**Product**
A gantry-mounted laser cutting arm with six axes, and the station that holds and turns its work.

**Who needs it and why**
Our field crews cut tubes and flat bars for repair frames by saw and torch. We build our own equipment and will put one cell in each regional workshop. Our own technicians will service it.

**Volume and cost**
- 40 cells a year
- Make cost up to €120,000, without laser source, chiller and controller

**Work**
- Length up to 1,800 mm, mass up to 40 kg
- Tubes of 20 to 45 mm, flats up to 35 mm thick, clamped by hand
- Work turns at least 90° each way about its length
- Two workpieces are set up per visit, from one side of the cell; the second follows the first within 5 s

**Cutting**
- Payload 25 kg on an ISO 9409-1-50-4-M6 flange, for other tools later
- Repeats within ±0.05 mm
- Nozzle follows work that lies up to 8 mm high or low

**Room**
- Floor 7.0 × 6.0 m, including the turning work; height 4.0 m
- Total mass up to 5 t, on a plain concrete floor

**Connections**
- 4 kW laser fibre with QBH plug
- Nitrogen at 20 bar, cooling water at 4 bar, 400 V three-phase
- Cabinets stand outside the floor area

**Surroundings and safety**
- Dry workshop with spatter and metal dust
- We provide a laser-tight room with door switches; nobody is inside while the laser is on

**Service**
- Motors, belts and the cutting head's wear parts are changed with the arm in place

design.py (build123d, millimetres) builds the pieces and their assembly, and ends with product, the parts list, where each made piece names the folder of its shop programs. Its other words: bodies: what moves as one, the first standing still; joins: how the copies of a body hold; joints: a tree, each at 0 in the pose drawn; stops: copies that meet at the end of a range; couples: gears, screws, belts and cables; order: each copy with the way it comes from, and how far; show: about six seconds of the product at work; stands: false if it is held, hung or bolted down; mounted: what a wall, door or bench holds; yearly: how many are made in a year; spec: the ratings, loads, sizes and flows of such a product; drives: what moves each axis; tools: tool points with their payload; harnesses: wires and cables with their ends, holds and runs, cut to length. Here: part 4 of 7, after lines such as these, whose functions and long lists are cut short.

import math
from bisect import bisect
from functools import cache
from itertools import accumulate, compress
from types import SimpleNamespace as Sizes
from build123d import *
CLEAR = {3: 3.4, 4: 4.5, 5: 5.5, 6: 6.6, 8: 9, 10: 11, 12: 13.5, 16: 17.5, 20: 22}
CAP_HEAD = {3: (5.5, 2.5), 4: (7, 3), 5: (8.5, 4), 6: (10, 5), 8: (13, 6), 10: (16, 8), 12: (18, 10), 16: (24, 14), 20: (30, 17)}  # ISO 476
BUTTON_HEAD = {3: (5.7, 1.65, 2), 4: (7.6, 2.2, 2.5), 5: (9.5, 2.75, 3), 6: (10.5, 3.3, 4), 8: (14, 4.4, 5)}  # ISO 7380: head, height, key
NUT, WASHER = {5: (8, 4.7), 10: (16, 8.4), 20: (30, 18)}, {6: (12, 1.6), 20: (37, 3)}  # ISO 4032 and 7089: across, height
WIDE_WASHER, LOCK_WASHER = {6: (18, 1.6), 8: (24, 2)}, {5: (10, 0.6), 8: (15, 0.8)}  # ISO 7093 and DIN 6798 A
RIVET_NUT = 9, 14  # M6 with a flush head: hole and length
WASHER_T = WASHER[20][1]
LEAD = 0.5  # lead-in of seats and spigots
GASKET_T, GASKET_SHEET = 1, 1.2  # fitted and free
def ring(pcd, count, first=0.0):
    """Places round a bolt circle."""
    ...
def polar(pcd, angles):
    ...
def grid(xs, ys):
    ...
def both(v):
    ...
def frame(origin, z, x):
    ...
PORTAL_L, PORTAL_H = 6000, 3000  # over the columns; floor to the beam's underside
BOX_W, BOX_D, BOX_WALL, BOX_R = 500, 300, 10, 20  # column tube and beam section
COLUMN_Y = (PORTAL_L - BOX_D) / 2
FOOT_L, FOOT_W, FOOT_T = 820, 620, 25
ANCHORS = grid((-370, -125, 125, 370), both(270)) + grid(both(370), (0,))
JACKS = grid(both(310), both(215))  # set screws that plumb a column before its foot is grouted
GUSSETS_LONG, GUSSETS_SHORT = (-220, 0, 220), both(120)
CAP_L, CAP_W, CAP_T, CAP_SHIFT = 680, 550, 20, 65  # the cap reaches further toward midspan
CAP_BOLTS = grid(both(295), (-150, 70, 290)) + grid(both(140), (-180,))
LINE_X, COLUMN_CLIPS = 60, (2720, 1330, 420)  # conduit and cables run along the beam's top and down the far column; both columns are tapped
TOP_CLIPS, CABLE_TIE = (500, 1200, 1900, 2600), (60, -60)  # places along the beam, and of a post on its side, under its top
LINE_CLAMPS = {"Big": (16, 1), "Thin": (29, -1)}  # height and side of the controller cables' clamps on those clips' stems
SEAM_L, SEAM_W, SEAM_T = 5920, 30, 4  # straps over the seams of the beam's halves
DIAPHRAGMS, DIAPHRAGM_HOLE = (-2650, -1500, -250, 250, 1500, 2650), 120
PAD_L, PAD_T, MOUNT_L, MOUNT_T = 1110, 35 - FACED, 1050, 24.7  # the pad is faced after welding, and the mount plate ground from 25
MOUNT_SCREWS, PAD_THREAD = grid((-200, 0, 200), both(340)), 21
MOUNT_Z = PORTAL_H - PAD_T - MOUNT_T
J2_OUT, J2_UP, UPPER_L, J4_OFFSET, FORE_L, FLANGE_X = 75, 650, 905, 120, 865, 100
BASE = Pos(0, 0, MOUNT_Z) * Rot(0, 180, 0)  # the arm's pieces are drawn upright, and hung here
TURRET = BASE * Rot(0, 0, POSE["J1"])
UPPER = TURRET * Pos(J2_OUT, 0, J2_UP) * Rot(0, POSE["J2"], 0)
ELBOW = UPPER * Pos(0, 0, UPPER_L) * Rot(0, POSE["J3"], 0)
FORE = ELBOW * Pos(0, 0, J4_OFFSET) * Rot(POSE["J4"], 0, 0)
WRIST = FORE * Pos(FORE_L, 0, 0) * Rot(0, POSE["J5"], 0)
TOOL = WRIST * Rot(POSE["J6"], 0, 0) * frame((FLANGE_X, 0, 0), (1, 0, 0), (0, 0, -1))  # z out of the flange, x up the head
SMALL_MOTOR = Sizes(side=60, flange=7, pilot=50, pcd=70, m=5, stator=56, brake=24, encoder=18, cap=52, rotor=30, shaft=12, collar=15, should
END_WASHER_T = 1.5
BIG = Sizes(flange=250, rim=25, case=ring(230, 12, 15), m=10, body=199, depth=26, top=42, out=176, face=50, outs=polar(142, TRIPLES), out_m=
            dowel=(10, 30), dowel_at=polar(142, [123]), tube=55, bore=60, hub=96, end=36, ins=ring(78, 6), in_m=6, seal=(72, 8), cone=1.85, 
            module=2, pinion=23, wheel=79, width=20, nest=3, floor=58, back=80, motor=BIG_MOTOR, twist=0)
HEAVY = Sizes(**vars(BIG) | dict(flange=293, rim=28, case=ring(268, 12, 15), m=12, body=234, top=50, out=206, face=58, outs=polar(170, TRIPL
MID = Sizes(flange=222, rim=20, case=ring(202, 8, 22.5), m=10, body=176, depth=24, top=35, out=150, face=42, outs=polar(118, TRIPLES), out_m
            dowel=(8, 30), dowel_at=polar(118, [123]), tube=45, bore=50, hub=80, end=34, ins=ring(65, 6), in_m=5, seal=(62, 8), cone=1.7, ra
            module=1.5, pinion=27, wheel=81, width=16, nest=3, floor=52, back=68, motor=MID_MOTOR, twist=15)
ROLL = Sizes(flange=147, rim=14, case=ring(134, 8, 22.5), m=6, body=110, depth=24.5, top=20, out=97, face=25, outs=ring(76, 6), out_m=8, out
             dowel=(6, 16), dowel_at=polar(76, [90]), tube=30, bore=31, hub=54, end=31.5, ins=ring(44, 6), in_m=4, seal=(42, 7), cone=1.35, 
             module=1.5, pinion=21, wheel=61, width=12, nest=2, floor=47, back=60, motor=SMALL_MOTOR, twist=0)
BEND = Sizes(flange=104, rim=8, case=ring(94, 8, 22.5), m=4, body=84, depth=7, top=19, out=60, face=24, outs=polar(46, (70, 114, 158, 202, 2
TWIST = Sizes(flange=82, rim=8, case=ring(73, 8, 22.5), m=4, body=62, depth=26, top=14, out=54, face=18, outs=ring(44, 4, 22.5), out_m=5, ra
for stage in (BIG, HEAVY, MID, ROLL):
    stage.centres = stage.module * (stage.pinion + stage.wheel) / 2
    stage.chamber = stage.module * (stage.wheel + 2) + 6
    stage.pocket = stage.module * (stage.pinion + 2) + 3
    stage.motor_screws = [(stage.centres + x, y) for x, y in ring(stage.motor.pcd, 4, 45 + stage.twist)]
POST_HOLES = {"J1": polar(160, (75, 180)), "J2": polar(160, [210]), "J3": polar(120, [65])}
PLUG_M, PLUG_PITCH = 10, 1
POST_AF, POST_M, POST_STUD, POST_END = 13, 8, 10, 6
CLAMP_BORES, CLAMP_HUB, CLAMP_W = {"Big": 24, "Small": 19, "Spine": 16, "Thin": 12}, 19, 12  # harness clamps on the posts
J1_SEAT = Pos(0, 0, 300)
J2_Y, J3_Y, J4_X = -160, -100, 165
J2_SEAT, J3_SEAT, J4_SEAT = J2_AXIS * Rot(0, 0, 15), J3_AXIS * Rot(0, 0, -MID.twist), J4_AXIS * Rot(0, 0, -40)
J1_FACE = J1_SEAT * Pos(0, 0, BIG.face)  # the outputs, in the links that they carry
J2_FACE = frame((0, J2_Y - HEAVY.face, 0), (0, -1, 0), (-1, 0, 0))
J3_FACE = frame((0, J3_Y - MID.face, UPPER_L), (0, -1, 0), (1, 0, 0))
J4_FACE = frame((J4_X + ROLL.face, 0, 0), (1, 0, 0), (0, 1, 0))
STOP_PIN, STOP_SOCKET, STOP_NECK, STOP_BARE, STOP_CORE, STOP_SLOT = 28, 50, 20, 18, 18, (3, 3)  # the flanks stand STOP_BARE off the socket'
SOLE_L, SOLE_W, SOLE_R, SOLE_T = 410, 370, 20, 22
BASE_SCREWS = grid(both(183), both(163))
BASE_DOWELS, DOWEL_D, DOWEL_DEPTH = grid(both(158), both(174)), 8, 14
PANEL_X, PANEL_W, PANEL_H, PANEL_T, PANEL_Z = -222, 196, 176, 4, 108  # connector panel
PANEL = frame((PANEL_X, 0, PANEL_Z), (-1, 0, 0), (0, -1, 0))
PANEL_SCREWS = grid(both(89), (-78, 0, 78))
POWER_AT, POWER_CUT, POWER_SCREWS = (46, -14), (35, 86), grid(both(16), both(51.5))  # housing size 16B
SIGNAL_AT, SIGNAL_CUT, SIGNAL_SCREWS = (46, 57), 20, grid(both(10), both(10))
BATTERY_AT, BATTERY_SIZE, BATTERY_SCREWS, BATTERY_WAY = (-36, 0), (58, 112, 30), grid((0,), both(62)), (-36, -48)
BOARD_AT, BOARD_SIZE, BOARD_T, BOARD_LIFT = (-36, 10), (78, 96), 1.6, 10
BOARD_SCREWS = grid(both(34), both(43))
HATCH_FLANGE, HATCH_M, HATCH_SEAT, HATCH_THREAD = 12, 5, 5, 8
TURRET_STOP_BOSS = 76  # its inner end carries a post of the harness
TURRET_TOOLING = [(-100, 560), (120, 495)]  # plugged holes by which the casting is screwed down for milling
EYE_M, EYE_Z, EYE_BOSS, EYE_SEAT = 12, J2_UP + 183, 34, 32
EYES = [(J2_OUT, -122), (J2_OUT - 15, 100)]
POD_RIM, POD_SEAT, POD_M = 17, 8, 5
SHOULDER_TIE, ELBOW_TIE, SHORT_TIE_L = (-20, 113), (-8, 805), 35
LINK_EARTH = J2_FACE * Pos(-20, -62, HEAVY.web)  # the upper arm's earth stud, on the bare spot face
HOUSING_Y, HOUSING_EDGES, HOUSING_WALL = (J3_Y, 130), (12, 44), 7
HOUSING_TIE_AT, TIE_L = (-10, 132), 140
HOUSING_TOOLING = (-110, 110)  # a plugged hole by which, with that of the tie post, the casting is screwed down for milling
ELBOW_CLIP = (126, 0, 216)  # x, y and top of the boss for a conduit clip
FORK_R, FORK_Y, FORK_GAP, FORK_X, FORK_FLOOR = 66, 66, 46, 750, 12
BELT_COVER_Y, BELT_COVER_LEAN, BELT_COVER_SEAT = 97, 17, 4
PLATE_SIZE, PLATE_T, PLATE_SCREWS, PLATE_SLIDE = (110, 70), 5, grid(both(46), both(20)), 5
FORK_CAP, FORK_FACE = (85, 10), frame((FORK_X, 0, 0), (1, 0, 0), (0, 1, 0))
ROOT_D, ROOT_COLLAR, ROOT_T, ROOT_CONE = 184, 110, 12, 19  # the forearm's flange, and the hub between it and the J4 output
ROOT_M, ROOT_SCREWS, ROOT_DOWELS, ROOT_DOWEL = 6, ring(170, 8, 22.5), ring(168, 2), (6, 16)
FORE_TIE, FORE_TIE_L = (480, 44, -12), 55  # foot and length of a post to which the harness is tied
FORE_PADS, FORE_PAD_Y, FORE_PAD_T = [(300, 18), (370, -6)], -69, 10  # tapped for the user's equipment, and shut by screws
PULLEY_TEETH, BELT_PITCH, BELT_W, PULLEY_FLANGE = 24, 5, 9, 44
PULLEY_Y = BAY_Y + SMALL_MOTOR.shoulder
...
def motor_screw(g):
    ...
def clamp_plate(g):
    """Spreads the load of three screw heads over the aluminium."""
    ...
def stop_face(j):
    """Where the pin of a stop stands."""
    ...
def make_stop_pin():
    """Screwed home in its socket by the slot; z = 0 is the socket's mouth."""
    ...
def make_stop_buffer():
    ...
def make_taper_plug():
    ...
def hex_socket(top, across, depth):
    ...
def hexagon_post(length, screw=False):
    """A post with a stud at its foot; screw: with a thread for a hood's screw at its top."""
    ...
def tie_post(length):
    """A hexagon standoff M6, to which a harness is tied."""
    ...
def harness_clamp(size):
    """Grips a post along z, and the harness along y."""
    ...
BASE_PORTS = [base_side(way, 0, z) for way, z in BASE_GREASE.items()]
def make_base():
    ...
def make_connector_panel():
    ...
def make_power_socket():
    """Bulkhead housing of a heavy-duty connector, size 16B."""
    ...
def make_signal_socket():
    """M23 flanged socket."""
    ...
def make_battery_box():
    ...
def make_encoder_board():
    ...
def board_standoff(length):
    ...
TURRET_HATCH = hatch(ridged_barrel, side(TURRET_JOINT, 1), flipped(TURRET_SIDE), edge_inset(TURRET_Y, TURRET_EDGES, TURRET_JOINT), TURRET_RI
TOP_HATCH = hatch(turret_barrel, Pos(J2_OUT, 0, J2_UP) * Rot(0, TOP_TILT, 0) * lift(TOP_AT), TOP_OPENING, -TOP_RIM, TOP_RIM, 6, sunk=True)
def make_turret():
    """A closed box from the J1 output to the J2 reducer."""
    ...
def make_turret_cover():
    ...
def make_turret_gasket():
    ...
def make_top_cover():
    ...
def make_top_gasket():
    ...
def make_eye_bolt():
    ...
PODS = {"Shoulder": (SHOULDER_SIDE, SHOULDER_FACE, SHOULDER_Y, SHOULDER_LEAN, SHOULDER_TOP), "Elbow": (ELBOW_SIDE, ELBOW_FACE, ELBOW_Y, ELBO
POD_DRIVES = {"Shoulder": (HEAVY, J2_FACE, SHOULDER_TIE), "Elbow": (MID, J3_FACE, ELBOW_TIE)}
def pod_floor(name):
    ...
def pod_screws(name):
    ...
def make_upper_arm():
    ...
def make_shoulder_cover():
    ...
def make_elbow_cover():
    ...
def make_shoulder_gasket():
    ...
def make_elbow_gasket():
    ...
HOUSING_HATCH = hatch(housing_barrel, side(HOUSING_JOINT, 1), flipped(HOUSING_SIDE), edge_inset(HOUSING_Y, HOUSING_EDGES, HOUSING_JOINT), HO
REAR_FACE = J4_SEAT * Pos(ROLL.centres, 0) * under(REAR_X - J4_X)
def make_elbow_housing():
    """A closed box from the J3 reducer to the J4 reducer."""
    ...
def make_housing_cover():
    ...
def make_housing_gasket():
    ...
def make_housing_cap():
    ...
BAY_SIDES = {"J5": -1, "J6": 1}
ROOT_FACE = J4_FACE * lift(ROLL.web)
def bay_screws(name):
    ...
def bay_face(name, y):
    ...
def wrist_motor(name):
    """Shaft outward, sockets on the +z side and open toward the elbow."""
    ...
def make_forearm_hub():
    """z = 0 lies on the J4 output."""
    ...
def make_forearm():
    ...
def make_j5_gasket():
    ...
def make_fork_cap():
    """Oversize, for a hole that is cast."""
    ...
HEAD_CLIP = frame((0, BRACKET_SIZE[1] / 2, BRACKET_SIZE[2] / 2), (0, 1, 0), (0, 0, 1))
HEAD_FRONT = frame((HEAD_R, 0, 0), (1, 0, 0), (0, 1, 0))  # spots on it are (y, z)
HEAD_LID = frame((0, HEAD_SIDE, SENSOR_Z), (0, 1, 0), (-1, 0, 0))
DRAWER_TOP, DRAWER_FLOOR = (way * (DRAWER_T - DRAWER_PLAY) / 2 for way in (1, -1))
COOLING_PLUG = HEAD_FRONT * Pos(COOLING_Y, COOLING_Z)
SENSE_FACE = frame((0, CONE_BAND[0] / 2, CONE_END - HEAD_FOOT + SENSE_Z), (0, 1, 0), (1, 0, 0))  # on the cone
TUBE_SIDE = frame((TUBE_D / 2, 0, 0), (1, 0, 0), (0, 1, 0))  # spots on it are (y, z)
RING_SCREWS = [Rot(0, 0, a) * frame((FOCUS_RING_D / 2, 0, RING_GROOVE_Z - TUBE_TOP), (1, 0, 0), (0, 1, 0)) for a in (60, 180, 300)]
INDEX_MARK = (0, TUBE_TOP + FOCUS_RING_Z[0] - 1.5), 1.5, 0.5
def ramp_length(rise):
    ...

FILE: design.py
@cache
def make_centring_screw():
    """z = 0 is its tip. Its knurl isn't drawn."""
    r, head = CENTRING_M / 2, CENTRING_L
    with BuildPart() as screw:
        turned([(0, 0), (r - 1, 0), (r, 1), (r, head), (5, head), (5, head + 4.5), (4.5, head + 5), (0, head + 5)])
    return screw.part


def make_spring_plunger():
    """Drawn with its pin at mid-stroke; z = 0 is the pin's tip."""
    (d, out), r = PLUNGER_PIN, PLUNGER_M / 2
    with BuildPart() as plunger:
        turned([(0, 0), (d / 2, 0), (d / 2, out), (r, out), (r, out + PLUNGER_L), (0, out + PLUNGER_L)])
        hex_socket(out + PLUNGER_L, 2.5, 2)
    return plunger.part


def make_collimator_tube():
    """z = 0 lies on the head's body."""
    r, rim, spigot, lens, guide = TUBE_D / 2, TUBE_RIM / 2, SPIGOT_D / 2 - 0.02, 6 + LENS_T, GUIDE_END - FOCUS_TRAVEL - 1
    floor, (low, high) = RING_GROOVE[0] / 2, (RING_GROOVE_Z + z for z in both(RING_GROOVE[1] / 2))
    with BuildPart() as tube:
        turned([(LENS_THREAD / 2, -SPIGOT_H), (spigot - LEAD, -SPIGOT_H), (spigot, LEAD - SPIGOT_H), (spigot, 0), (rim, 0), (rim, TUBE_RIM_T), (r, TUBE_RIM_T),
                (r, low), (floor, low), (floor, high), (r, high), (r, TUBE_TOP - LEAD), (r - LEAD, TUBE_TOP), (GUIDE_D / 2, TUBE_TOP), (GUIDE_D / 2, guide),
                (BEAM_WAY / 2, guide), (BEAM_WAY / 2, lens), (LENS_D / 2 + 0.05, lens), (LENS_D / 2 + 0.05, 8.5), (LENS_THREAD / 2, 8.5)])
        holes(lift(TUBE_RIM_T), TUBE_SCREWS, CLEAR[4], TUBE_RIM_T)
        holes(TUBE_SIDE, [(0, LOCK_Z)], 4, r)
        holes(TUBE_SIDE, [INDEX_MARK[0]], *INDEX_MARK[1:])
    return tube.part


def lock_way():
    """The keyway's floor, and its outline."""
    width, depth = LOCK_WAY
    return frame((GUIDE_D / 2 - depth, 0, LOCK_Z), (1, 0, 0), (0, 0, 1)), band([(x, 0, width / 2) for x in both(FOCUS_TRAVEL)])


def make_socket_carrier():
    """Slides in the collimator tube, and is drawn by the focus ring; z as the tube's."""
    r, guide, shoulder, bore = FOCUS_THREAD / 2, GUIDE_D / 2 - 0.015, TUBE_TOP + FOCUS_TRAVEL + 0.5, SOCKET_THREAD / 2
    with BuildPart() as carrier:
        turned([(CARRIER_BORE / 2, GUIDE_END), (guide - LEAD, GUIDE_END), (guide, GUIDE_END + LEAD), (guide, shoulder), (r, shoulder), (r, FIBRE_Z - 0.7), (r - 0.7, FIBRE_Z),
                (bore, FIBRE_Z), (bore, FIBRE_Z - 14), (CARRIER_BORE / 2, FIBRE_Z - 14)])
        slab(*lock_way(), GUIDE_D / 2, CUT)
    return carrier.part


def make_focus_ring():
    """z = 0 lies on the collimator tube. Its knurl isn't drawn."""
    r, (low, top), skirt_r = FOCUS_RING_D / 2, FOCUS_RING_Z, TUBE_D / 2 + 0.04
    with BuildPart() as collar:
        turned([(skirt_r, low), (r, low), (r, top - 1), (r - 1, top), (FOCUS_THREAD / 2, top), (FOCUS_THREAD / 2, 0), (skirt_r, 0)])
        for at in RING_SCREWS:
            holes(at, [(0, 0)], 3, r - skirt_r + 1)
        with Locations(lift(low)), PolarLocations((r + skirt_r) / 2, FOCUS_TICKS):
            Box(r - skirt_r + 1, *TICK, align=UP, mode=CUT)
    return collar.part


def make_thumb_screw():
    with BuildPart() as screw:  # DIN 464 M4 x 8; its knurl isn't drawn
        turned([(0, -8), (2, -8), (2, 0), (4, 0), (4, 6), (8, 6), (8, 9), (7.5, 9.5), (0, 9.5)])
    return screw.part


@cache
def make_lens():
    with BuildPart() as lens:  # drawn to its edge thickness
        Cylinder(LENS_D / 2, LENS_T, align=UP)
    return lens.part


def lock_ring(thread, bore, t):
    r = thread / 2
    with BuildPart() as lock:
        turned([(bore / 2, 0), (r - LEAD, 0), (r, LEAD), (r, t - LEAD), (r - LEAD, t), (bore / 2, t)])
        with Locations(lift(t)):
            Box(thread, *RING_SLOT, align=DOWN, mode=CUT)
    return lock.part


@cache
def make_lens_ring():
    return lock_ring(LENS_THREAD, BEAM_WAY, RING_T)


def make_glass_ring():
    return lock_ring(GLASS_THREAD, *GLASS_RING)


def make_fibre_socket():
    with BuildPart() as socket:
        turned([(8, -10), (SOCKET_THREAD / 2, -10), (SOCKET_THREAD / 2, 0), (16, 0), (16, 10), (18, 10), (18, SOCKET_H), (8, SOCKET_H)])
    return socket.part


def make_fibre_plug():
    with BuildPart() as plug:
        turned([(0, -8), (8, -8), (8, SOCKET_H), (12, SOCKET_H), (12, SOCKET_H + PLUG_H - 20), (7, SOCKET_H + PLUG_H), (0, SOCKET_H + PLUG_H)])
        with Locations(side(0)), Locations(*grid((0,), WATER_Z)):
            Cylinder(4, NIPPLE_R, align=UP)
    return plug.part


def drawer_outline():
    w = DRAWER_W - 0.1
    with BuildSketch() as outline:
        with Locations(((HEAD_R + DRAWER_NOSE) / 2, 0)):
            Rectangle(HEAD_R - DRAWER_NOSE, w)
        with Locations((HEAD_R + DRAWER_HEAD / 2, 0)):
            Rectangle(DRAWER_HEAD, 2 * HEAD_R)
        fillet([v for v in outline.vertices() if abs(v.Y) < HEAD_R - 1], 2.5)
    return outline.face()


def drawer_ramps():
    """Foot (x, z) and rise of the ramps at the drawer's nose and before its head."""
    return [(DRAWER_NOSE, DRAWER_TOP - 0.8, 0.8), (HEAD_R - DRAWER_CATCH, DRAWER_TOP, DRAWER_RISE)]


def make_drawer():
    top, high = lift(DRAWER_TOP), DRAWER_TOP + DRAWER_RISE
    slopes = [corner for x, z, rise in drawer_ramps() for corner in ((x, z), (x + ramp_length(rise), z + rise))]
    with BuildPart() as drawer:
        slab(lift(DRAWER_FLOOR), drawer_outline(), high - DRAWER_FLOOR)
        with BuildSketch(Plane.XZ):
            Polygon(*slopes, (DRAWER_NOSE, high), align=None)
        extrude(amount=HEAD_R, both=True, mode=CUT)
        holes(top, [(0, 0)], GLASS_THREAD, GLASS_WELL)
        holes(top, [(0, 0)], GLASS[0] + 0.1, DRAWER_TOP - GLASS_TOP + GLASS[1])
        holes(top, [(0, 0)], GAS_WAY, DRAWER_T)
        for face in (lift(GLASS_TOP - GLASS[1]), under(DRAWER_FLOOR)):
            add(face * revolved([(d / 2, z) for d, z in zip(O_CHANNEL + O_CHANNEL[::-1], (0, 0, -O_GROOVE[1], -O_GROOVE[1]))]), mode=CUT)
        holes(HEAD_FRONT * lift(DRAWER_HEAD), grid(DRAWER_SCREWS, (0,)), CLEAR[3], DRAWER_HEAD)
    return drawer.part


def make_cover_glass():
    with BuildPart() as glass:
        Cylinder(GLASS[0] / 2, GLASS[1], align=DOWN)
    return glass.part


@cache
def make_o_ring(size=O_RING):
    """Drawn unsqueezed, about the middle of a groove under z = 0."""
    bore, cord = size
    with BuildPart() as seal:
        with Locations(lift(-O_GROOVE[1] / 2)):
            Torus((bore + cord) / 2, cord / 2)
    return seal.part


def make_nozzle_cone():
    """z = 0 lies under the head's body."""
    end, r, rim = CONE_END - HEAD_FOOT, CONE_THREAD / 2, TUBE_RIM / 2
    (upper, top), (lower, tip) = ((d / 2 - 0.015, h) for d, h in CONE_PILOTS)
    wide, narrow, belt_r = CONE_BORES[0] / 2, CONE_BORES[1] / 2, CONE_BAND[0] / 2
    with BuildPart() as cone:
        turned([(narrow, end - tip), (lower - LEAD, end - tip), (lower, end - tip + LEAD), (lower, end), (r - 0.7, end), (r, end + 0.7), (r, end + 8), (r - 0.8, end + 8), (r - 0.8, end + 11),
                (belt_r, end + 11), (belt_r, end + CONE_BAND[1]), (TUBE_D / 2, -TUBE_RIM_T - 8), (TUBE_D / 2, -TUBE_RIM_T), (rim, -TUBE_RIM_T), (rim, 0),
                (upper, 0), (upper, top - LEAD), (upper - LEAD, top), (wide, top), (wide, CONE_STEP), (narrow, CONE_STEP - 2 * (wide - narrow))])
        holes(HERE, TUBE_SCREWS, CLEAR[4], TUBE_RIM_T)
        with BuildSketch(Plane.XY.offset(end)):
            Circle(PROBE_R + RING_RELIEF[0] / 2)
            Circle(PROBE_R - RING_RELIEF[0] / 2, mode=CUT)
        extrude(amount=RING_RELIEF[1], mode=CUT)
        holes(under(end), [(0, -PROBE_R)], PROBE_D, PROBE_L)
        holes(SENSE_FACE, [(0, 0)], SENSE_THREAD[0], SENSE_THREAD[2] + 3 * SENSE_THREAD[1])
    return cone.part


def make_sense_probe():
    """In its insulating sleeve; z = 0 is its tip, pressed in by the ceramic."""
    with BuildPart() as probe:
        Cylinder(PROBE_SLEEVE / 2, PROBE_L, align=UP)
    return probe.part


def make_sense_socket():
    """Its centre contact bears on the probe's barrel. Thread and collar are an insulating bush, which keeps the shell, and so the coax's driven screen, off the earthed cone."""
    (d, _, thread), reach = SENSE_THREAD, CONE_BAND[0] / 2 - PROBE_R - PROBE_SLEEVE / 2
    with BuildPart() as socket:
        turned([(0, -reach), (0.6, -reach), (0.6, -thread), (d / 2, -thread), (d / 2, 0), (4.5, 0), (4.5, 3), (3.2, 3), (3.2, SENSE_L), (0, SENSE_L)])
    return socket.part


def make_ceramic():
    with BuildPart() as ceramic:
        turned([(NOZZLE_THREAD / 2, -CERAMIC_H), (11, -CERAMIC_H), (11, -4), (13, -4), (13, 0), (5, 0), (5, -5), (NOZZLE_THREAD / 2, -5)])
        holes(HERE, [(0, 0)], CONE_PILOTS[1][0], CONE_PILOTS[1][1] + LEAD)
        holes(HERE, [(0, 0)], *CERAMIC_GROOVE)
    return ceramic.part


def make_ring_nut():
    """Knurled for the hand, as the nozzle's rim is; the knurls aren't drawn."""
    r = CONE_THREAD / 2
    with BuildPart() as nut:
        turned([(11.2, -7), (r + 2, -7), (r + 3, -6), (r + 3, 6.5), (r + 2.5, 7), (r, 7), (r, -4), (11.2, -4)])
    return nut.part


def make_nozzle():
    r = NOZZLE_THREAD / 2
    with BuildPart() as nozzle:
        turned([(ORIFICE / 2, -NOZZLE_H), (2, -NOZZLE_H), (12, -4), (12, 0), (r - 0.6, 0), (r - 0.6, 1.5), (r, 1.5), (r, 4.5), (r - 0.5, 5), (3.5, 5), (3.5, -9), (ORIFICE / 2, -10.65)])
    return nozzle.part


def make_gas_fitting():
    with BuildPart() as fitting:
        turned([(2.5, -7), (PLUG_M / 2, -7), (PLUG_M / 2, 0), (7, 0), (7, 20), (2.5, 20)])
    return fitting.part


@cache
def make_water_fitting():
    with BuildPart() as fitting:
        turned([(1.75, -5), (COOLING_M / 2, -5), (COOLING_M / 2, 0), (7, 0), (7, 17), (3, 17), (3, 3), (1.75, 3)])
    return fitting.part


def make_coax_gland():
    with BuildPart() as gland:
        turned([(1, -6), (3, -6), (3, 0), (4.5, 0), (4.5, 10), (3, 12), (1, 12)])
    return gland.part


def make_gland():
    with BuildPart() as gland:
        turned([(2.6, -8), (6, -8), (6, 0), (8, 0), (8, 16), (5, 20), (2.6, 20)])
    return gland.part


def make_sensor_board():
    with BuildPart() as board:
        slab(HERE, oblong(*SENSOR_BOARD, 2), BOARD_T)
        holes(lift(BOARD_T), SENSOR_SCREWS, 3.2, BOARD_T)
    return board.part


@cache
def make_board_spacer():
    with BuildPart() as spacer:
        turned([(1.6, 0), (3, 0), (3, SENSOR_LIFT), (1.6, SENSOR_LIFT)])
    return spacer.part


def make_sensor_lid():
    with BuildPart() as lid:
        slab(HERE, oblong(2 * HEAD_R, SENSOR_POCKET[1] + 12, 3), LID_T)
        holes(lift(LID_T), LID_SCREWS, CLEAR[3], LID_T)
    return lid.part


def conduit_ring(at):
    r = CONDUIT_D / 2
    add(at * Rot(0, 90, 0) * revolved([(r, -8), (r + 2, -10), (r + 5, -10), (r + 5, 10), (r + 2, 10), (r, 8)]))


def clip_ring(name):
    reach, arm, turn = CLIPS[name]
    return Pos(0, -arm, reach) * Rot(0, turn, 0)


@cache
def conduit_clip(name):
    """A rubber-lined clip on a hexagon stem, straight or with an arm; the conduit runs along x. The lock nut is drawn as the stem's foot."""
    (reach, arm, _), short = CLIPS[name], CONDUIT_D / 2 + 1
    top = reach + 8 if arm else reach - short
    with BuildPart() as clip:
        with BuildSketch():
            RegularPolygon(POST_AF / 2, 6, major_radius=False, rotation=90)
        extrude(amount=top)
        Cylinder(POST_M / 2, POST_STUD, align=DOWN)
        if arm:
            add(lift(reach) * side(0) * Solid.make_cylinder(5, arm - short))
        conduit_ring(clip_ring(name))
    return clip.part


def make_conduit_hanger():
    """A snap hook and a clip; z = 0 is the middle of the eye that it hangs in."""
    (low, high), stem = HOOK_ENDS, HANGER_DROP - CONDUIT_D / 2 - 2
    with BuildPart() as hanger:
        with BuildLine(Plane.YZ):
            Line((HOOK_R, HOOK_GATE[0]), (HOOK_R, low))
            ThreePointArc((HOOK_R, low), (0, low - HOOK_R), (-HOOK_R, low))
            Line((-HOOK_R, low), (-HOOK_R, high))
            ThreePointArc((-HOOK_R, high), (0, high + HOOK_R), (HOOK_R, high))
            Line((HOOK_R, high), (HOOK_R, HOOK_GATE[1]))
        with BuildSketch(Plane.XY.offset(HOOK_GATE[0])), Locations((0, HOOK_R)):
            Circle(HOOK_WIRE / 2)
        sweep()
        turned([(0, high + HOOK_R), (2.5, high + HOOK_R), (2.5, stem), (0, stem)])
        conduit_ring(HANGER_RING)
    return hanger.part


def make_hanger_gate():
    """Drawn shut, with its locking sleeve screwed up."""
    with BuildPart() as gate:
        with Locations((0, HOOK_R, HOOK_GATE[0])):
            Cylinder(HOOK_WIRE / 2 + 1.5, HOOK_GATE[1] - HOOK_GATE[0], align=UP)
    return gate.part


# ================================================================ fasteners
@cache
def make_fastener(name):
    """'Screw M8x25' (ISO 4762), 'Button screw M6x12' (ISO 7380), 'Set screw M4x6' (ISO 4026), 'Nut M20', 'Washer M20', 'Dowel 8x30', 'Hard dowel 8x30', 'Anchor M20x80'."""
    kind, _, size = name.rpartition(" ")
    d, length = (*map(int, size.lstrip("M").split("x")), 0)[:2]
    shank = [(0, -length), (d / 2 - 0.6, -length), (d / 2, 0.6 - length), (d / 2, 0)]
    with BuildPart() as fastener:
        if kind == "Screw":
            head, key = CAP_HEAD[d]
            turned([*shank, (head / 2, 0), (head / 2, 0.9 * d), (head / 2 - 0.1 * d, d), (0, d)])
            hex_socket(d, key, 0.55 * d)
        elif kind == "Button screw":
            head, h, key = BUTTON_HEAD[d]
            turned([*shank, (head / 2, 0), (head / 2, 0.15 * h), (0.42 * head, 0.55 * h), (0.24 * head + 0.3, h), (0, h)])
            hex_socket(h, key, 0.6 * h)
        elif kind == "Set screw":
            turned([*shank, (0, 0)])
            hex_socket(0, d / 2, d / 2)
        elif kind == "Nut":
            with BuildSketch():
                RegularPolygon(NUT[d][0] / 2, 6, major_radius=False)
                Circle(d / 2, mode=CUT)
            extrude(amount=NUT[d][1])
        elif kind.endswith("asher"):  # a lock washer's teeth aren't drawn
            across, t = {"Washer": WASHER, "Wide washer": WIDE_WASHER, "Lock washer": LOCK_WASHER}[kind][d]
            bore = d + (1 if d > 10 else 0.4)
            turned([(bore / 2, 0), (across / 2, 0), (across / 2, t), (bore / 2, t)])
        elif kind == "Rivet nut":  # drawn without the bulge that setting raises behind the wall
            across, long = RIVET_NUT
            turned([(d / 2, -long), (across / 2, -long), (across / 2, 0), (d / 2, 0)])
        elif kind == "Anchor":  # its length is what stands above the floor
            turned([(0, 0), (d / 2, 0), (d / 2, length - 1), (d / 2 - 1, length), (0, length)])
        else:
            turned([(0, 0), (d / 2 - 0.5, 0), (d / 2, 0.5), (d / 2, length - 0.5), (d / 2 - 0.5, length), (0, length)])
    return fastener.part


# ================================================================ pieces that come in several sizes
def make_big_pinion():
    return pinion(BIG)


def make_big_wheel():
    return wheel(BIG)


def make_big_cable_tube():
    return cable_tube(BIG)


def make_big_clamp_plate():
    return clamp_plate(BIG)


def make_heavy_cable_tube():
    return cable_tube(HEAVY)


def make_heavy_clamp_plate():
    return clamp_plate(HEAVY)


def make_mid_clamp_plate():
    return clamp_plate(MID)


def make_mid_pinion():
    return pinion(MID)


def make_mid_wheel():
    return wheel(MID)


def make_mid_cable_tube():
    return cable_tube(MID)


def make_roll_pinion():
    return pinion(ROLL)


def make_roll_wheel():
    return wheel(ROLL)


def make_roll_cable_tube():
    return cable_tube(ROLL)


def make_base_post():
    return hexagon_post(POST_L["base"])


def make_turret_post():
    return hexagon_post(POST_L["turret"])


def make_elbow_post():
    return hexagon_post(POST_L["elbow"])


def make_hood_post():
    return hexagon_post(POST_L["hood"], screw=True)


# ================================================================ places
def on(face, spots):
    return [face * Pos(x, y) for x, y in spots]


def each(frames, *places):
    return [f * p for f in frames for p in places]


def post_place(g, at, spot, x):
    """A post on a stage's back, turned so that its clamp looks along x."""
    place = at * under(-g.back) * Pos(*spot)
    return frame(place.position, Plane(place).z_dir, x)


COLUMNS = [Rot(0, 0, a) * Pos(0, -COLUMN_Y, 0) for a in (0, 180)]
GUSSETS = [Rot(0, 0, a) * Pos(out / 2, along, FOOT_T) * side(0) for a, out, row in
           ((0, BOX_W, GUSSETS_SHORT), (90, BOX_D, GUSSETS_LONG), (180, BOX_W, GUSSETS_SHORT), (270, BOX_D, GUSSETS_LONG)) for along in row]
BEAM = lift(PORTAL_H) * Rot(0, 0, 90)
BEAM_MIDDLE, SIDE_POST = lift(PORTAL_H + BOX_D / 2), BEAM * under(BOX_D) * TIE_FACE
FLOOR_ANCHORS = each(COLUMNS, *on(HERE, ANCHORS)) + on(STAND, DISC_ANCHORS)

# each spur stage: its sizes, its seat, the output's face, the bodies that carry them, and how its motor's sockets are turned
STAGES = {"J1": (BIG, BASE * J1_SEAT, TURRET * J1_FACE, "frame", "turret", 0), "J2": (HEAVY, TURRET * J2_SEAT, UPPER * J2_FACE, "turret", "upper arm", -90),
          "J3": (MID, ELBOW * J3_SEAT, UPPER * J3_FACE, "elbow", "upper arm", 180 + MID.twist), "J4": (ROLL, ELBOW * J4_SEAT, FORE * J4_FACE, "elbow", "forearm", 0)}
SEAT = {j: s[1] for j, s in STAGES.items()} | {"J5": FORE * J5_SEAT, "J6": WRIST * J6_SEAT}
FACE = {j: s[2] for j, s in STAGES.items()} | {"J5": WRIST * J5_FACE, "J6": TOOL * lift(-FLANGE_T)}
UNIT = {j: s[0] for j, s in STAGES.items()} | {"J5": BEND, "J6": TWIST}
MOTOR = {j: getattr(g, "motor", SMALL_MOTOR) for j, g in UNIT.items()}
SHAFT = {j: at * Pos(g.centres, 0, -g.back) for j, (g, at, *_) in STAGES.items()} | {j: FORE * wrist_motor(j) for j in BAY_SIDES}
STATOR = {j: at * Rot(0, 0, STAGES[j][5] if j in STAGES else 0) for j, at in SHAFT.items()}
HUB = {j: at * lift(MOTOR[j].shoulder) for j, at in SHAFT.items()}
OUTPUT = {j: FACE[j] * lift(-g.face) for j, g in UNIT.items()}
WHEEL = {j: at * lift(g.nest - g.end - g.width) for j, (g, at, *_) in STAGES.items()}
SEAL = {j: at * lift(-g.floor - g.seal[1]) for j, (g, at, *_) in STAGES.items()}
TRUNNION = WRIST * side(0, 1)
BEVEL_SHAFT = TRUNNION * Rot(0, 0, 180 / BEVEL_TEETH)
J6_INPUT = WRIST * J6_SEAT * lift(-J6_X)
MITRE_SCREW = frame((BEVEL_BORE / 2 + 0.4 * BEVEL_END.key + 5, 0, BEVEL_SCREW), (1, 0, 0), (0, 0, 1))
DRIVEN = {"J5": FORE * bay_face("J5", PULLEY_Y) * Pos(FORE_L, 0), "J6": BEVEL_SHAFT * lift(PULLEY_Y)}
BELT = {j: FORE * bay_face(j, PULLEY_Y + (SMALL_MOTOR.hub - BELT_W) / 2) * Pos(FORE_L, 0) for j in BAY_SIDES}
CHEEK = {j: FORE * bay_face(j, FORK_Y) for j in BAY_SIDES}
POD = {name: UPPER * side(PODS[name][2][1]) for name in PODS}
POD_TIE = {name: UPPER * pod_floor(name) * Pos(*tie) for name, (_, _, tie) in POD_DRIVES.items()}
HOUSING_TIE = ELBOW * side(J3_Y + HOUSING_WALL, 1) * Pos(*mirrored([HOUSING_TIE_AT])[0])
FORE_POST = FORE * Pos(*FORE_TIE) * side(0)
# the clamps stand as far along their axes as the castings allow, so that the harness has length to twist in
POSTS = {"base": BASE * post_place(BIG, J1_SEAT, POST_HOLES["J1"][1], (0, 1, 0)), "neck": TURRET * stop_face("J2") * under(-TURRET_STOP_BOSS),
         "turret": TURRET * post_place(HEAVY, J2_SEAT, POST_HOLES["J2"][0], (0, 0, 1)), "elbow": ELBOW * post_place(MID, J3_SEAT, POST_HOLES["J3"][0], (1, 0, 0))}
POST_L = {"base": 195, "turret": 210, "elbow": 145, "hood": HOOD_SIZE[2] - HOOD_T}

CLAMP = {name: POSTS[name] * lift(z) for name, z in (("base", 186), ("neck", -J2_Y - TURRET_STOP_BOSS), ("turret", 202), ("elbow", 137))}
STOPS = {j: at * stop_face(j) for j, at in (("J1", BASE), ("J2", TURRET), ("J3", ELBOW))}
PLATES = {j: [FACE[j] * lift(UNIT[j].web) * Rot(0, 0, 120 * k) for k in range(3)] for j in STOPS}
HATCH = {"Turret": (TURRET, TURRET_HATCH), "Top": (TURRET, TOP_HATCH), "Housing": (ELBOW, HOUSING_HATCH)}
JOINT_FACE = {name: at * h.face for name, (at, h) in HATCH.items()}
ROOT = FORE * ROOT_FACE
PLUGS = [*each([BASE], *(at * lift(-1) for at in BASE_PORTS)), *on(TURRET * side(J2_Y), TURRET_TOOLING), ELBOW * side(J3_Y) * Pos(*HOUSING_TOOLING)]
PANEL_FACE, PANEL_BACK = BASE * PANEL * lift(PANEL_T), BASE * PANEL * FLIP
BOARD = PANEL_BACK * Pos(*mirrored([BOARD_AT])[0], BOARD_LIFT)
EYE = [TURRET * Pos(*spot, EYE_Z) for spot in EYES]
HANGER = EYE[1] * lift(26)
CLIP = {"beam": lift(MOUNT_Z) * BEAM_CLIP, "elbow": ELBOW * Pos(*ELBOW_CLIP) * Rot(0, 0, 90),
        "head": TOOL * lift(ADAPTER_T + GUARD_H) * HEAD_CLIP}
CLIP_RING = {name: at * clip_ring(name) for name, at in CLIP.items()}
LINE_CLIPS = [*(frame((LINE_X, y, PORTAL_H + BOX_D), (0, 0, 1), (0, 1, 0)) for y in TOP_CLIPS), *(frame((LINE_X, PORTAL_L / 2, z), (0, 1, 0), (0, 0, -1)) for z in COLUMN_CLIPS)]
LINE_CLAMP = {size: each(LINE_CLIPS, Rot(0, 0, -90 * hand) * lift(z)) for size, (z, hand) in LINE_CLAMPS.items()}
SLIDE = TOOL * lift(SLIDE_Z)
COLLIMATOR, SENSOR = HEAD * lift(HEAD_TOP), HEAD * HEAD_LID * lift(-SENSOR_POCKET[2])
SENSE_SOCKET = HEAD * lift(HEAD_FOOT) * SENSE_FACE
FIBRE, FOCUS_RING = COLLIMATOR * lift(FIBRE_Z), COLLIMATOR * lift(TUBE_TOP)
PEDESTAL = STAND * Rot(0, 0, 90)
SOCKET_PLATE = PEDESTAL * frame((-polar(DRUM_D, [DRUM_GAP / 2])[0][0], POWER_AT[0], DISC_T + SOCKET_LOW), (-1, 0, 0), (0, -1, 0))
DOOR = SOCKET_PLATE * Pos(*DOOR_AT, PANEL_T)
EARTH = {"base": SEAT["J1"] * under(-BIG.back) * Pos(*POST_HOLES["J1"][0]), "pedestal": PEDESTAL * Pos(*PEDESTAL_EARTH, DISC_T)}
SOCKET_FACES = {"arm": PANEL_FACE, "positioner": SOCKET_PLATE * lift(PANEL_T)}
SPIN = STAND * lift(FRAME_Z)
ENDS = [SPIN * Rot(0, 0, a) for a in (0, 180)]
INNER, OUTER = side(-FRAME_Y), side(-FRAME_Y - END_W, 1)  # backs of an end beam's two channels
OUTSIDE = side(-FRAME_Y - END_W)
HAND_COVERS = {name: OUTSIDE * Pos(h.x, 0) for name, h in HAND_HOLES.items()}
SHOE = OUTSIDE * lift(HAND_HOLES["Middle"].t)
SPINE_CLAMP = SPIN * SPINE_POST * lift(POST_L["elbow"] - CLAMP_W / 2)
GROMMET = [SPIN * under(-FRAME_H / 2), *(end * OUTSIDE * Pos(*HOOD_WAY) for end in ENDS)]
JOINT = side(-JOINT_Y, 1)  # where a spine flange meets its pad
HEADSTOCK = side(-FRAME_Y - END_W - SEAT_T, 1) * Pos(CRADLE_X, 0)
SPINDLES = [JOINT * Pos(CRADLE_X, 0), side(JOINT_Y) * Pos(CRADLE_X, 0)]  # of one cradle: headstock, tailstock
CHEEKS = [SPINDLES[0] * Rot(0, 0, 180) * lift(TILT.proud - HUB_NEST), SPINDLES[1] * lift(TILT.proud - HUB_NEST)]
CRADLE_TOP = CRADLE_H - CRADLE_DROP
FIXTURES = [Pos(CRADLE_X, y, CRADLE_TOP) for y in FIXTURE_Y]
RESTS = each(FIXTURES, Pos(*REST_AT, FIXTURE_H))
THRUST_PADS = each(each(ENDS, *RESTS), Pos(CLAMP_REACH, 0, ANVIL_SIZE[1] + THRUST_GAP))
LEVERS = each(THRUST_PADS, lift(THRUST_H - THRUST_SOCKET + LEVER_STUD))
SCREEN = STAND * frame((0, 0, 0), (1, 0, 0), (0, 1, 0))
RISER = SPIN * Pos(RISER_X, 0, FRAME_H / 2)
ROOF = RISER * lift(RISER_SIZE[2])
BRACES = [STAND * frame((-BRACE_CORNER / 2, y, RISER_Z + BRACE_CORNER / 2), (-1, 0, 1), (0, 1, 0)) for y in BRACE_Y]

FENCE_POSTS = [Pos(x, y) for y in both(FENCE_Y) for x in FENCE_X]
FENCE_PANELS = [("Long" if k else "Short", Pos((FENCE_X[k] + FENCE_X[k + 1]) / 2, y)) for y in both(FENCE_Y) for k in range(3)]
STILES = [at * Rot(0, 0, a) * Pos(FENCE_BAYS[kind] / 2 - RAIL / 2, 0) for kind, at in FENCE_PANELS for a in (0, 180)]
STILE_POSTS = [first + k + end for first in (1, 5) for k in range(3) for end in (0, 1)]


def rails(kind):
    return [at * frame((RAIL - FENCE_BAYS[kind] / 2, 0, z), (1, 0, 0), (0, 1, 0)) for k, at in FENCE_PANELS if k == kind for z in (PANEL_LOW + RAIL / 2, PANEL_TOP - RAIL / 2)]


def meshes(kind):
    return [at * lift((PANEL_LOW + PANEL_TOP) / 2) * side(-RAIL / 2) for k, at in FENCE_PANELS if k == kind]


# what each set of fasteners does: (size, body, places); each comes in along its place's z
# Screws on the arm, head and positioner go in with medium threadlocker; panel, motor and reducer flanges and all plugs on liquid sealant; neither is drawn
FASTENERS = {
    "anchors": ("Anchor M20x75", "frame", FLOOR_ANCHORS),
    "anchor washers": ("Washer M20", "frame", each(FLOOR_ANCHORS, lift(FOOT_T))),
    "anchor nuts": ("Nut M20", "frame", each(FLOOR_ANCHORS, lift(FOOT_T + WASHER_T))),
    "jacks": ("Set screw M20x25", "frame", each(COLUMNS, *on(lift(FOOT_T), JACKS))),
    "cap bolts": ("Screw M20x80", "frame", each(COLUMNS, *on(lift(PORTAL_H), CAP_BOLTS))),
    "cap washers": ("Washer M20", "frame", each(COLUMNS, *on(under(PORTAL_H - 2 * CAP_T), mirrored(CAP_BOLTS)))),
    "cap nuts": ("Nut M20", "frame", each(COLUMNS, *on(under(PORTAL_H - 2 * CAP_T - WASHER_T), mirrored(CAP_BOLTS)))),
    "mount plate": ("Screw M16x45", "frame", on(under(MOUNT_Z), MOUNT_SCREWS)),
    "base dowels": ("Dowel 8x30", "frame", on(BASE * lift(-DOWEL_DEPTH), BASE_DOWELS[1:3])),
    "base rear": ("Screw M16x45", "frame", on(BASE * lift(SOLE_T), BASE_SCREWS[:2])),
    "base front": ("Screw M16x45", "frame", on(BASE * lift(SOLE_T), BASE_SCREWS[2:])),
    **{f"{name} earth washer": ("Lock washer M8", "frame", [at]) for name, at in EARTH.items()},
    **{f"{name} earth": ("Screw M8x10", "frame", [at * lift(LOCK_WASHER[8][1])]) for name, at in EARTH.items()},
    "link earth washer": ("Lock washer M5", "upper arm", [UPPER * LINK_EARTH]),
    "link earth": ("Screw M5x10", "upper arm", [UPPER * LINK_EARTH * lift(LOCK_WASHER[5][1])]),
    "panel": ("Screw M5x12", "frame", on(PANEL_FACE, PANEL_SCREWS)),
    **{f"{name} power": ("Screw M4x8", "frame", on(face * Pos(*POWER_AT, 4), POWER_SCREWS)) for name, face in SOCKET_FACES.items()},
    **{f"{name} signal": ("Button screw M3x6", "frame", on(face * Pos(*SIGNAL_AT, 3), SIGNAL_SCREWS)) for name, face in SOCKET_FACES.items()},
    "battery box": ("Screw M4x8", "frame", on(PANEL_FACE * Pos(*BATTERY_AT, 3), BATTERY_SCREWS)),
    "encoder board": ("Button screw M3x6", "frame", on(BOARD * lift(BOARD_T), BOARD_SCREWS)),
    **{f"{name} cover": ("Screw M5x14", "elbow" if at is ELBOW else "turret", on(JOINT_FACE[name] * lift(GASKET_T + HATCH_SEAT), h.screws)) for name, (at, h) in HATCH.items()},
    **{f"{name} cover": ("Screw M5x16", "upper arm", on(POD[name] * lift(GASKET_T + POD_SEAT), pod_screws(name))) for name in PODS},
    "root dowels": ("Hard dowel {}x{}".format(*ROOT_DOWEL), "forearm", on(ROOT * under(ROOT_DOWEL[1] / 2), mirrored(ROOT_DOWELS))),
    "root washers": ("Washer M6", "forearm", on(ROOT * lift(ROOT_T), ROOT_SCREWS)),
    "root screws": ("Screw M6x25", "forearm", on(ROOT * lift(ROOT_T + WASHER[ROOT_M][1]), ROOT_SCREWS)),
    "pad screws": ("Button screw M8x8", "forearm", on(FORE * side(FORE_PAD_Y), FORE_PADS)),
    "J5 case": ("Screw M4x16", "forearm", on(SEAT["J5"] * FLIP, BEND.case)),
    "J6 case": ("Screw M4x16", "wrist", on(SEAT["J6"] * lift(TWIST.rim), TWIST.case)),
    "trunnion": ("Screw M5x100", "wrist", on(TRUNNION * lift(TRUNNION_SEAT), BEND.outs)),
    "shaft mitre": ("Set screw M4x5", "bevel shaft", [BEVEL_SHAFT * MITRE_SCREW]),
    "input mitre": ("Set screw M4x5", "J6 input", [J6_INPUT * MITRE_SCREW]),
    "tool flange": ("Screw M5x16", "tool", on(TOOL * lift(-FLANGE_SINK[1]), TWIST.outs)),
    "tool dowel": ("Dowel 6x14", "tool", [TOOL * Pos(*FLANGE_DOWEL, -FLANGE_DOWEL_DEPTH)]),
    "adapter": ("Screw M6x16", "tool", on(TOOL * lift(ADAPTER_T - ADAPTER_SINK), FLANGE_SCREWS)),
    "guard": ("Screw M6x25", "tool", on(TOOL * lift(ADAPTER_T + 15), GUARD_SCREWS)),
    "bracket": ("Screw M6x20", "tool", on(TOOL * lift(ADAPTER_T + GUARD_H + BRACKET_FLOOR), GUARD_TOP)),
    "slide": ("Screw M5x16", "tool", on(SLIDE * lift(8), SLIDE_SCREWS)),
    "head": ("Screw M5x60", "head", on(HEAD * HEAD_FRONT * lift(-8), HEAD_SCREWS)),
    "collimator": ("Screw M4x14", "head", on(COLLIMATOR * lift(TUBE_RIM_T), TUBE_SCREWS)),
    **{f"focus ring {k}": ("Set screw M3x5", "focus ring", [FOCUS_RING * at * lift(-0.2)]) for k, at in enumerate(RING_SCREWS)},
    "water plug": ("Set screw M6x6", "head", [HEAD * COOLING_PLUG]),
    "cone": ("Screw M4x14", "head", on(HEAD * under(HEAD_FOOT - TUBE_RIM_T), TUBE_SCREWS)),
    "drawer": ("Screw M3x12", "head", on(HEAD * HEAD_FRONT * lift(DRAWER_HEAD), grid(DRAWER_SCREWS, (DRAWER_Z,)))),
    "sensor board": ("Button screw M3x10", "head", on(SENSOR * lift(SENSOR_LIFT + BOARD_T), SENSOR_SCREWS)),
    "sensor lid": ("Button screw M3x6", "head", on(HEAD * HEAD_LID * lift(LID_T), LID_SCREWS)),
    "index case": ("Screw M16x55", "frame", on(PEDESTAL * lift(DECK_Z + INDEX.rim), INDEX.case)),
    "index dowel": ("Hard dowel {}x{}".format(*INDEX.dowel), "index", on(STAND * under(DECK_Z + INDEX.face + INDEX.dowel[1] / 2), mirrored(INDEX.dowel_at))),
    "index hub": ("Screw M16x50", "index", on(STAND * lift(HUB_Z + HUB_T), INDEX.outs)),
    "door": ("Button screw M5x10", "frame", on(DOOR * lift(GASKET_T + DOOR_T), DOOR_SCREWS)),
    "spine cover": ("Button screw M6x12", "index", on(SPIN * SPINE_SIDE * lift(SPINE_COVER_T), SPINE_COVER_SCREWS)),
    "braces": ("Screw M8x16", "index", each(BRACES, BRACE_HOLES[0])),
    "mast washers": ("Wide washer M8", "index", on(SCREEN * lift(SCREEN_T), SCREEN_SCREWS)),
    "mast screws": ("Button screw M8x16", "index", on(SCREEN * lift(SCREEN_T + WIDE_WASHER[8][1]), SCREEN_SCREWS)),
    "riser nuts": ("Rivet nut M6", "index", on(SCREEN, RISER_SCREWS)),
    "riser washers": ("Wide washer M6", "index", on(SCREEN * lift(SCREEN_T), RISER_SCREWS)),
    "riser screws": ("Button screw M6x12", "index", on(SCREEN * lift(SCREEN_T + WIDE_WASHER[6][1]), RISER_SCREWS)),
    "fence anchors": ("Anchor M10x25", "frame", each(FENCE_POSTS, *on(HERE, FENCE_ANCHORS))),
    "fence nuts": ("Nut M10", "frame", each(FENCE_POSTS, *on(lift(FENCE_FOOT_T), FENCE_ANCHORS))),
    **{f"post nuts {k}": ("Rivet nut M6", "frame", [at * frame((RAIL / 2 + CLIP_T, 0, z), (-1, 0, 0), (0, 1, 0)) for z in CLIP_Z]) for k, at in enumerate(STILES)},
    **{f"stile {k}": ("Screw M6x35", "frame", [at * frame((-RAIL / 2, 0, z), (-1, 0, 0), (0, 1, 0)) for z in CLIP_Z]) for k, at in enumerate(STILES)},
}
for j, (g, at, face, holder, link, _) in STAGES.items():
    m = g.motor
    FASTENERS[f"{j} case"] = (f"Screw M{g.m}x{case_screw(g)}", holder, on(at * lift(g.rim), g.case))
    FASTENERS[f"{j} output"] = (f"Screw M{g.out_m}x{g.out_screw}", link, on(face * lift(g.web + g.plate), g.outs))
    FASTENERS[f"{j} dowel"] = ("Hard dowel {}x{}".format(*g.dowel), link, on(face * lift(-g.dowel[1] / 2), g.dowel_at))
    FASTENERS[f"{j} wheel"] = (f"Screw M{g.in_m}x{4 * g.in_m - 4}", f"{j} input", on(WHEEL[j] * under(g.in_m + 0.5), g.ins))
    FASTENERS[f"{j} motor"] = (f"Screw M{m.m}x{motor_screw(g)}", holder, on(at * under(-g.back - m.flange), mirrored(g.motor_screws)))
for j, m in MOTOR.items():
    FASTENERS[f"{j} shaft end"] = (f"Button screw M{m.end}x{2 * m.end}", f"{j} rotor", [HUB[j] * lift(m.hub + END_WASHER_T)])
for j, body in (("J5", "J5 input"), ("J6", "bevel shaft")):
    m = SMALL_MOTOR
    FASTENERS[f"{j} driven end"] = ("Button screw M4x8", body, [DRIVEN[j] * lift(m.hub + END_WASHER_T)])
    FASTENERS[f"{j} motor"] = ("Screw M5x12", "forearm", on(SHAFT[j] * under(-m.flange), ring(m.pcd, 4, 45)))
    FASTENERS[f"{j} plate"] = ("Screw M5x12", "forearm", on(SHAFT[j] * lift(PLATE_T), PLATE_SCREWS))
    FASTENERS[f"{j} cover"] = ("Screw M4x12", "forearm", on(CHEEK[j] * lift(GASKET_T + BELT_COVER_SEAT), bay_screws(j)))
for k, end in enumerate(ENDS, 1):
    cradle = f"cradle {k}"
    FASTENERS[f"end beam dowels {k}"] = ("Dowel {}x{}".format(*JOINT_DOWEL), "index", on(end * JOINT * lift(-SEAT_T), JOINT_DOWELS))
    FASTENERS[f"end beam {k}"] = ("Screw M10x35", "index", on(end * JOINT * lift(JOINT_T), JOINT_SCREWS))
    FASTENERS[f"headstock dowels {k}"] = ("Hard dowel {}x{}".format(*TILT.dowel), cradle, on(end * SPINDLES[0] * under(TILT.proud + TILT.dowel[1] / 2), mirrored(TILT.dowel_at)))
    FASTENERS[f"headstock {k}"] = ("Screw M10x35", "index", on(end * HEADSTOCK * under(-TILT.rim), TILT.case))
    FASTENERS[f"tailstock {k}"] = ("Screw M10x25", "index", on(end * SPINDLES[1] * lift(TAIL_RIM), TILT.case))
    FASTENERS[f"hood {k}"] = ("Button screw M6x12", "index", on(end * OUTSIDE * lift(HOOD_SIZE[2]), HOOD_POSTS))
    FASTENERS[f"beam earth washer {k}"] = ("Lock washer M8", "index", [end * OUTSIDE * Pos(*HOOD_EARTH)])
    FASTENERS[f"beam earth {k}"] = ("Screw M8x10", "index", [end * OUTSIDE * Pos(*HOOD_EARTH, LOCK_WASHER[8][1])])
    FASTENERS[f"hood earth {k}"] = ("Button screw M5x10", "index", [end * OUTSIDE * Pos(*HOOD_EARTH, HOOD_SIZE[2])])
    FASTENERS[f"hood earth washer {k}"] = ("Lock washer M5", "index", [end * OUTSIDE * Pos(*HOOD_EARTH) * under(POST_L["hood"])])
    FASTENERS[f"hood earth nut {k}"] = ("Nut M5", "index", [end * OUTSIDE * Pos(*HOOD_EARTH) * under(POST_L["hood"] - LOCK_WASHER[5][1])])
    FASTENERS[f"shoe {k}"] = ("Screw M10x20", "index", on(end * SHOE * lift(SHOE_T), SHOE_SCREWS))
    for (name, h), length in zip(HAND_HOLES.items(), (20, 12)):
        FASTENERS[f"{name} cover {k}"] = (f"Button screw M{h.m}x{length}", "index", on(end * HAND_COVERS[name] * lift(h.t), h.screws))
    for name, cheek in zip(("head", "tail"), CHEEKS):
        FASTENERS[f"{cradle} {name}"] = ("Screw M12x40", cradle, on(end * cheek * lift(CHEEK_T), TILT.outs))
    FASTENERS[f"{cradle} dowels"] = ("Dowel {}x{}".format(*FIXTURE_DOWEL), cradle, each(each([end], *FIXTURES), *on(lift(-CRADLE_WALL), FIXTURE_DOWELS)))
    FASTENERS[f"{cradle} stands"] = ("Screw M10x20", cradle, each(each([end], *FIXTURES), *on(lift(FIXTURE_PLATE_T), FIXTURE_SCREWS)))
    FASTENERS[f"{cradle} straps"] = ("Screw M12x120", cradle, each(each([end], *RESTS), *on(lift(REST_SIZE[2] + STRAP_T), REST_SCREWS)))


def fitted(size):
    """Every copy of one size of fastener."""
    return [at * make_fastener(size) for name, _, places in FASTENERS.values() if name == size for at in places]


def placed(piece, places):
    return [at * piece for at in places]


if __name__ == "__main__":
    BIGS, SMALLS = ("J1", "J2"), ("J4", "J5", "J6")
    assembly = Compound(children=[
        *placed(make_foot_plate(), COLUMNS),  # Foot plate
        *placed(make_column(), each(COLUMNS, lift(FOOT_T))),  # Column
        *placed(make_gusset(), each(COLUMNS, *GUSSETS)),  # Gusset
        *placed(make_cap_plate(), each(COLUMNS, lift(PORTAL_H - 2 * CAP_T)) + each(COLUMNS, lift(PORTAL_H - CAP_T))),  # Cap plate
        BEAM * make_beam_bottom(),  # Beam bottom-1
        BEAM * under(BOX_D) * make_beam_top(),  # Beam top-1
        *placed(make_seam_strap(), [BEAM_MIDDLE * frame((x, -SEAM_L / 2, 0), (0, 1, 0), (0, 0, 1)) for x in both((BOX_W + SEAM_T) / 2)]),  # Seam strap
        *placed(make_diaphragm(), [BEAM_MIDDLE * side(y + BOX_WALL / 2) for y in DIAPHRAGMS]),  # Diaphragm
        *placed(make_beam_end(), [BEAM_MIDDLE * side(y) for y in (BOX_WALL - PORTAL_L / 2, PORTAL_L / 2)]),  # Beam end
        BEAM * lift(BOX_D) * side(0) * make_top_rib(),  # Top rib-1
        lift(PORTAL_H - PAD_T) * make_robot_pad(),  # Robot pad-1
        lift(MOUNT_Z) * make_mount_plate(),  # Mount plate-1

        BASE * make_base(),  # Base-1
        *placed(make_taper_plug(), PLUGS),  # Taper plug
        *placed(make_stop_pin(), STOPS.values()),  # Stop pin
        *placed(make_stop_buffer(), each(STOPS.values(), lift(STOP_BARE))),  # Stop buffer
        BASE * PANEL * make_connector_panel(),  # Connector panel-1
        *placed(make_power_socket(), each(SOCKET_FACES.values(), Pos(*POWER_AT))),  # Power socket

        *placed(make_signal_socket(), each(SOCKET_FACES.values(), Pos(*SIGNAL_AT))),  # Signal socket
        PANEL_FACE * Pos(*BATTERY_AT) * make_battery_box(),  # Battery box-1
        *placed(board_standoff(BOARD_LIFT), on(BOARD * lift(-BOARD_LIFT), BOARD_SCREWS)),  # Board standoff
        BOARD * make_encoder_board(),  # Encoder board-1
        POSTS["base"] * make_base_post(),  # Base post-1
        *placed(tie_post(TIE_L), [HOUSING_TIE, PEDESTAL * Pos(*PEDESTAL_TIE, DISC_T)]),  # Long tie post
        *placed(harness_clamp("Big"), [CLAMP["base"], CLAMP["neck"], CLAMP["turret"], *LINE_CLAMP["Big"]]),  # Big harness clamp
        CLAMP["elbow"] * harness_clamp("Small"),  # Small harness clamp-1
        *placed(harness_clamp("Thin"), LINE_CLAMP["Thin"]),  # Thin harness clamp
        *placed(tie_post(FORE_TIE_L), [FORE_POST, SIDE_POST]),  # Middle tie post
        TURRET * make_turret(),  # Turret-1
        JOINT_FACE["Turret"] * make_turret_gasket(),  # Turret gasket-1
        JOINT_FACE["Turret"] * lift(GASKET_T) * make_turret_cover(),  # Turret cover-1
        JOINT_FACE["Top"] * make_top_gasket(),  # Top gasket-1
        JOINT_FACE["Top"] * lift(GASKET_T) * make_top_cover(),  # Top cover-1
        *placed(make_turret_post(), [POSTS["neck"], POSTS["turret"]]),  # Turret post
        *placed(make_eye_bolt(), EYE),  # Eye bolt
        UPPER * make_upper_arm(),  # Upper arm-1
        POD["Shoulder"] * make_shoulder_gasket(),  # Shoulder gasket-1
        POD["Shoulder"] * lift(GASKET_T) * make_shoulder_cover(),  # Shoulder cover-1
        POD["Elbow"] * make_elbow_gasket(),  # Elbow gasket-1
        POD["Elbow"] * lift(GASKET_T) * make_elbow_cover(),  # Elbow cover-1
        *placed(tie_post(SHORT_TIE_L), POD_TIE.values()),  # Short tie post
        ELBOW * make_elbow_housing(),  # Elbow housing-1
        JOINT_FACE["Housing"] * make_housing_gasket(),  # Housing gasket-1
        JOINT_FACE["Housing"] * lift(GASKET_T) * make_housing_cover(),  # Housing cover-1
        ELBOW * REAR_FACE * make_housing_cap(),  # Housing cap-1
        *placed(make_elbow_post(), [POSTS["elbow"], SPIN * SPINE_POST]),  # Elbow post
        FACE["J4"] * make_forearm_hub(),  # Forearm hub-1
        FORE * make_forearm(),  # Forearm-1
        FORE * FORK_FACE * make_fork_cap(),  # Fork cap-1
        CHEEK["J5"] * make_j5_gasket(),  # J5 gasket-1
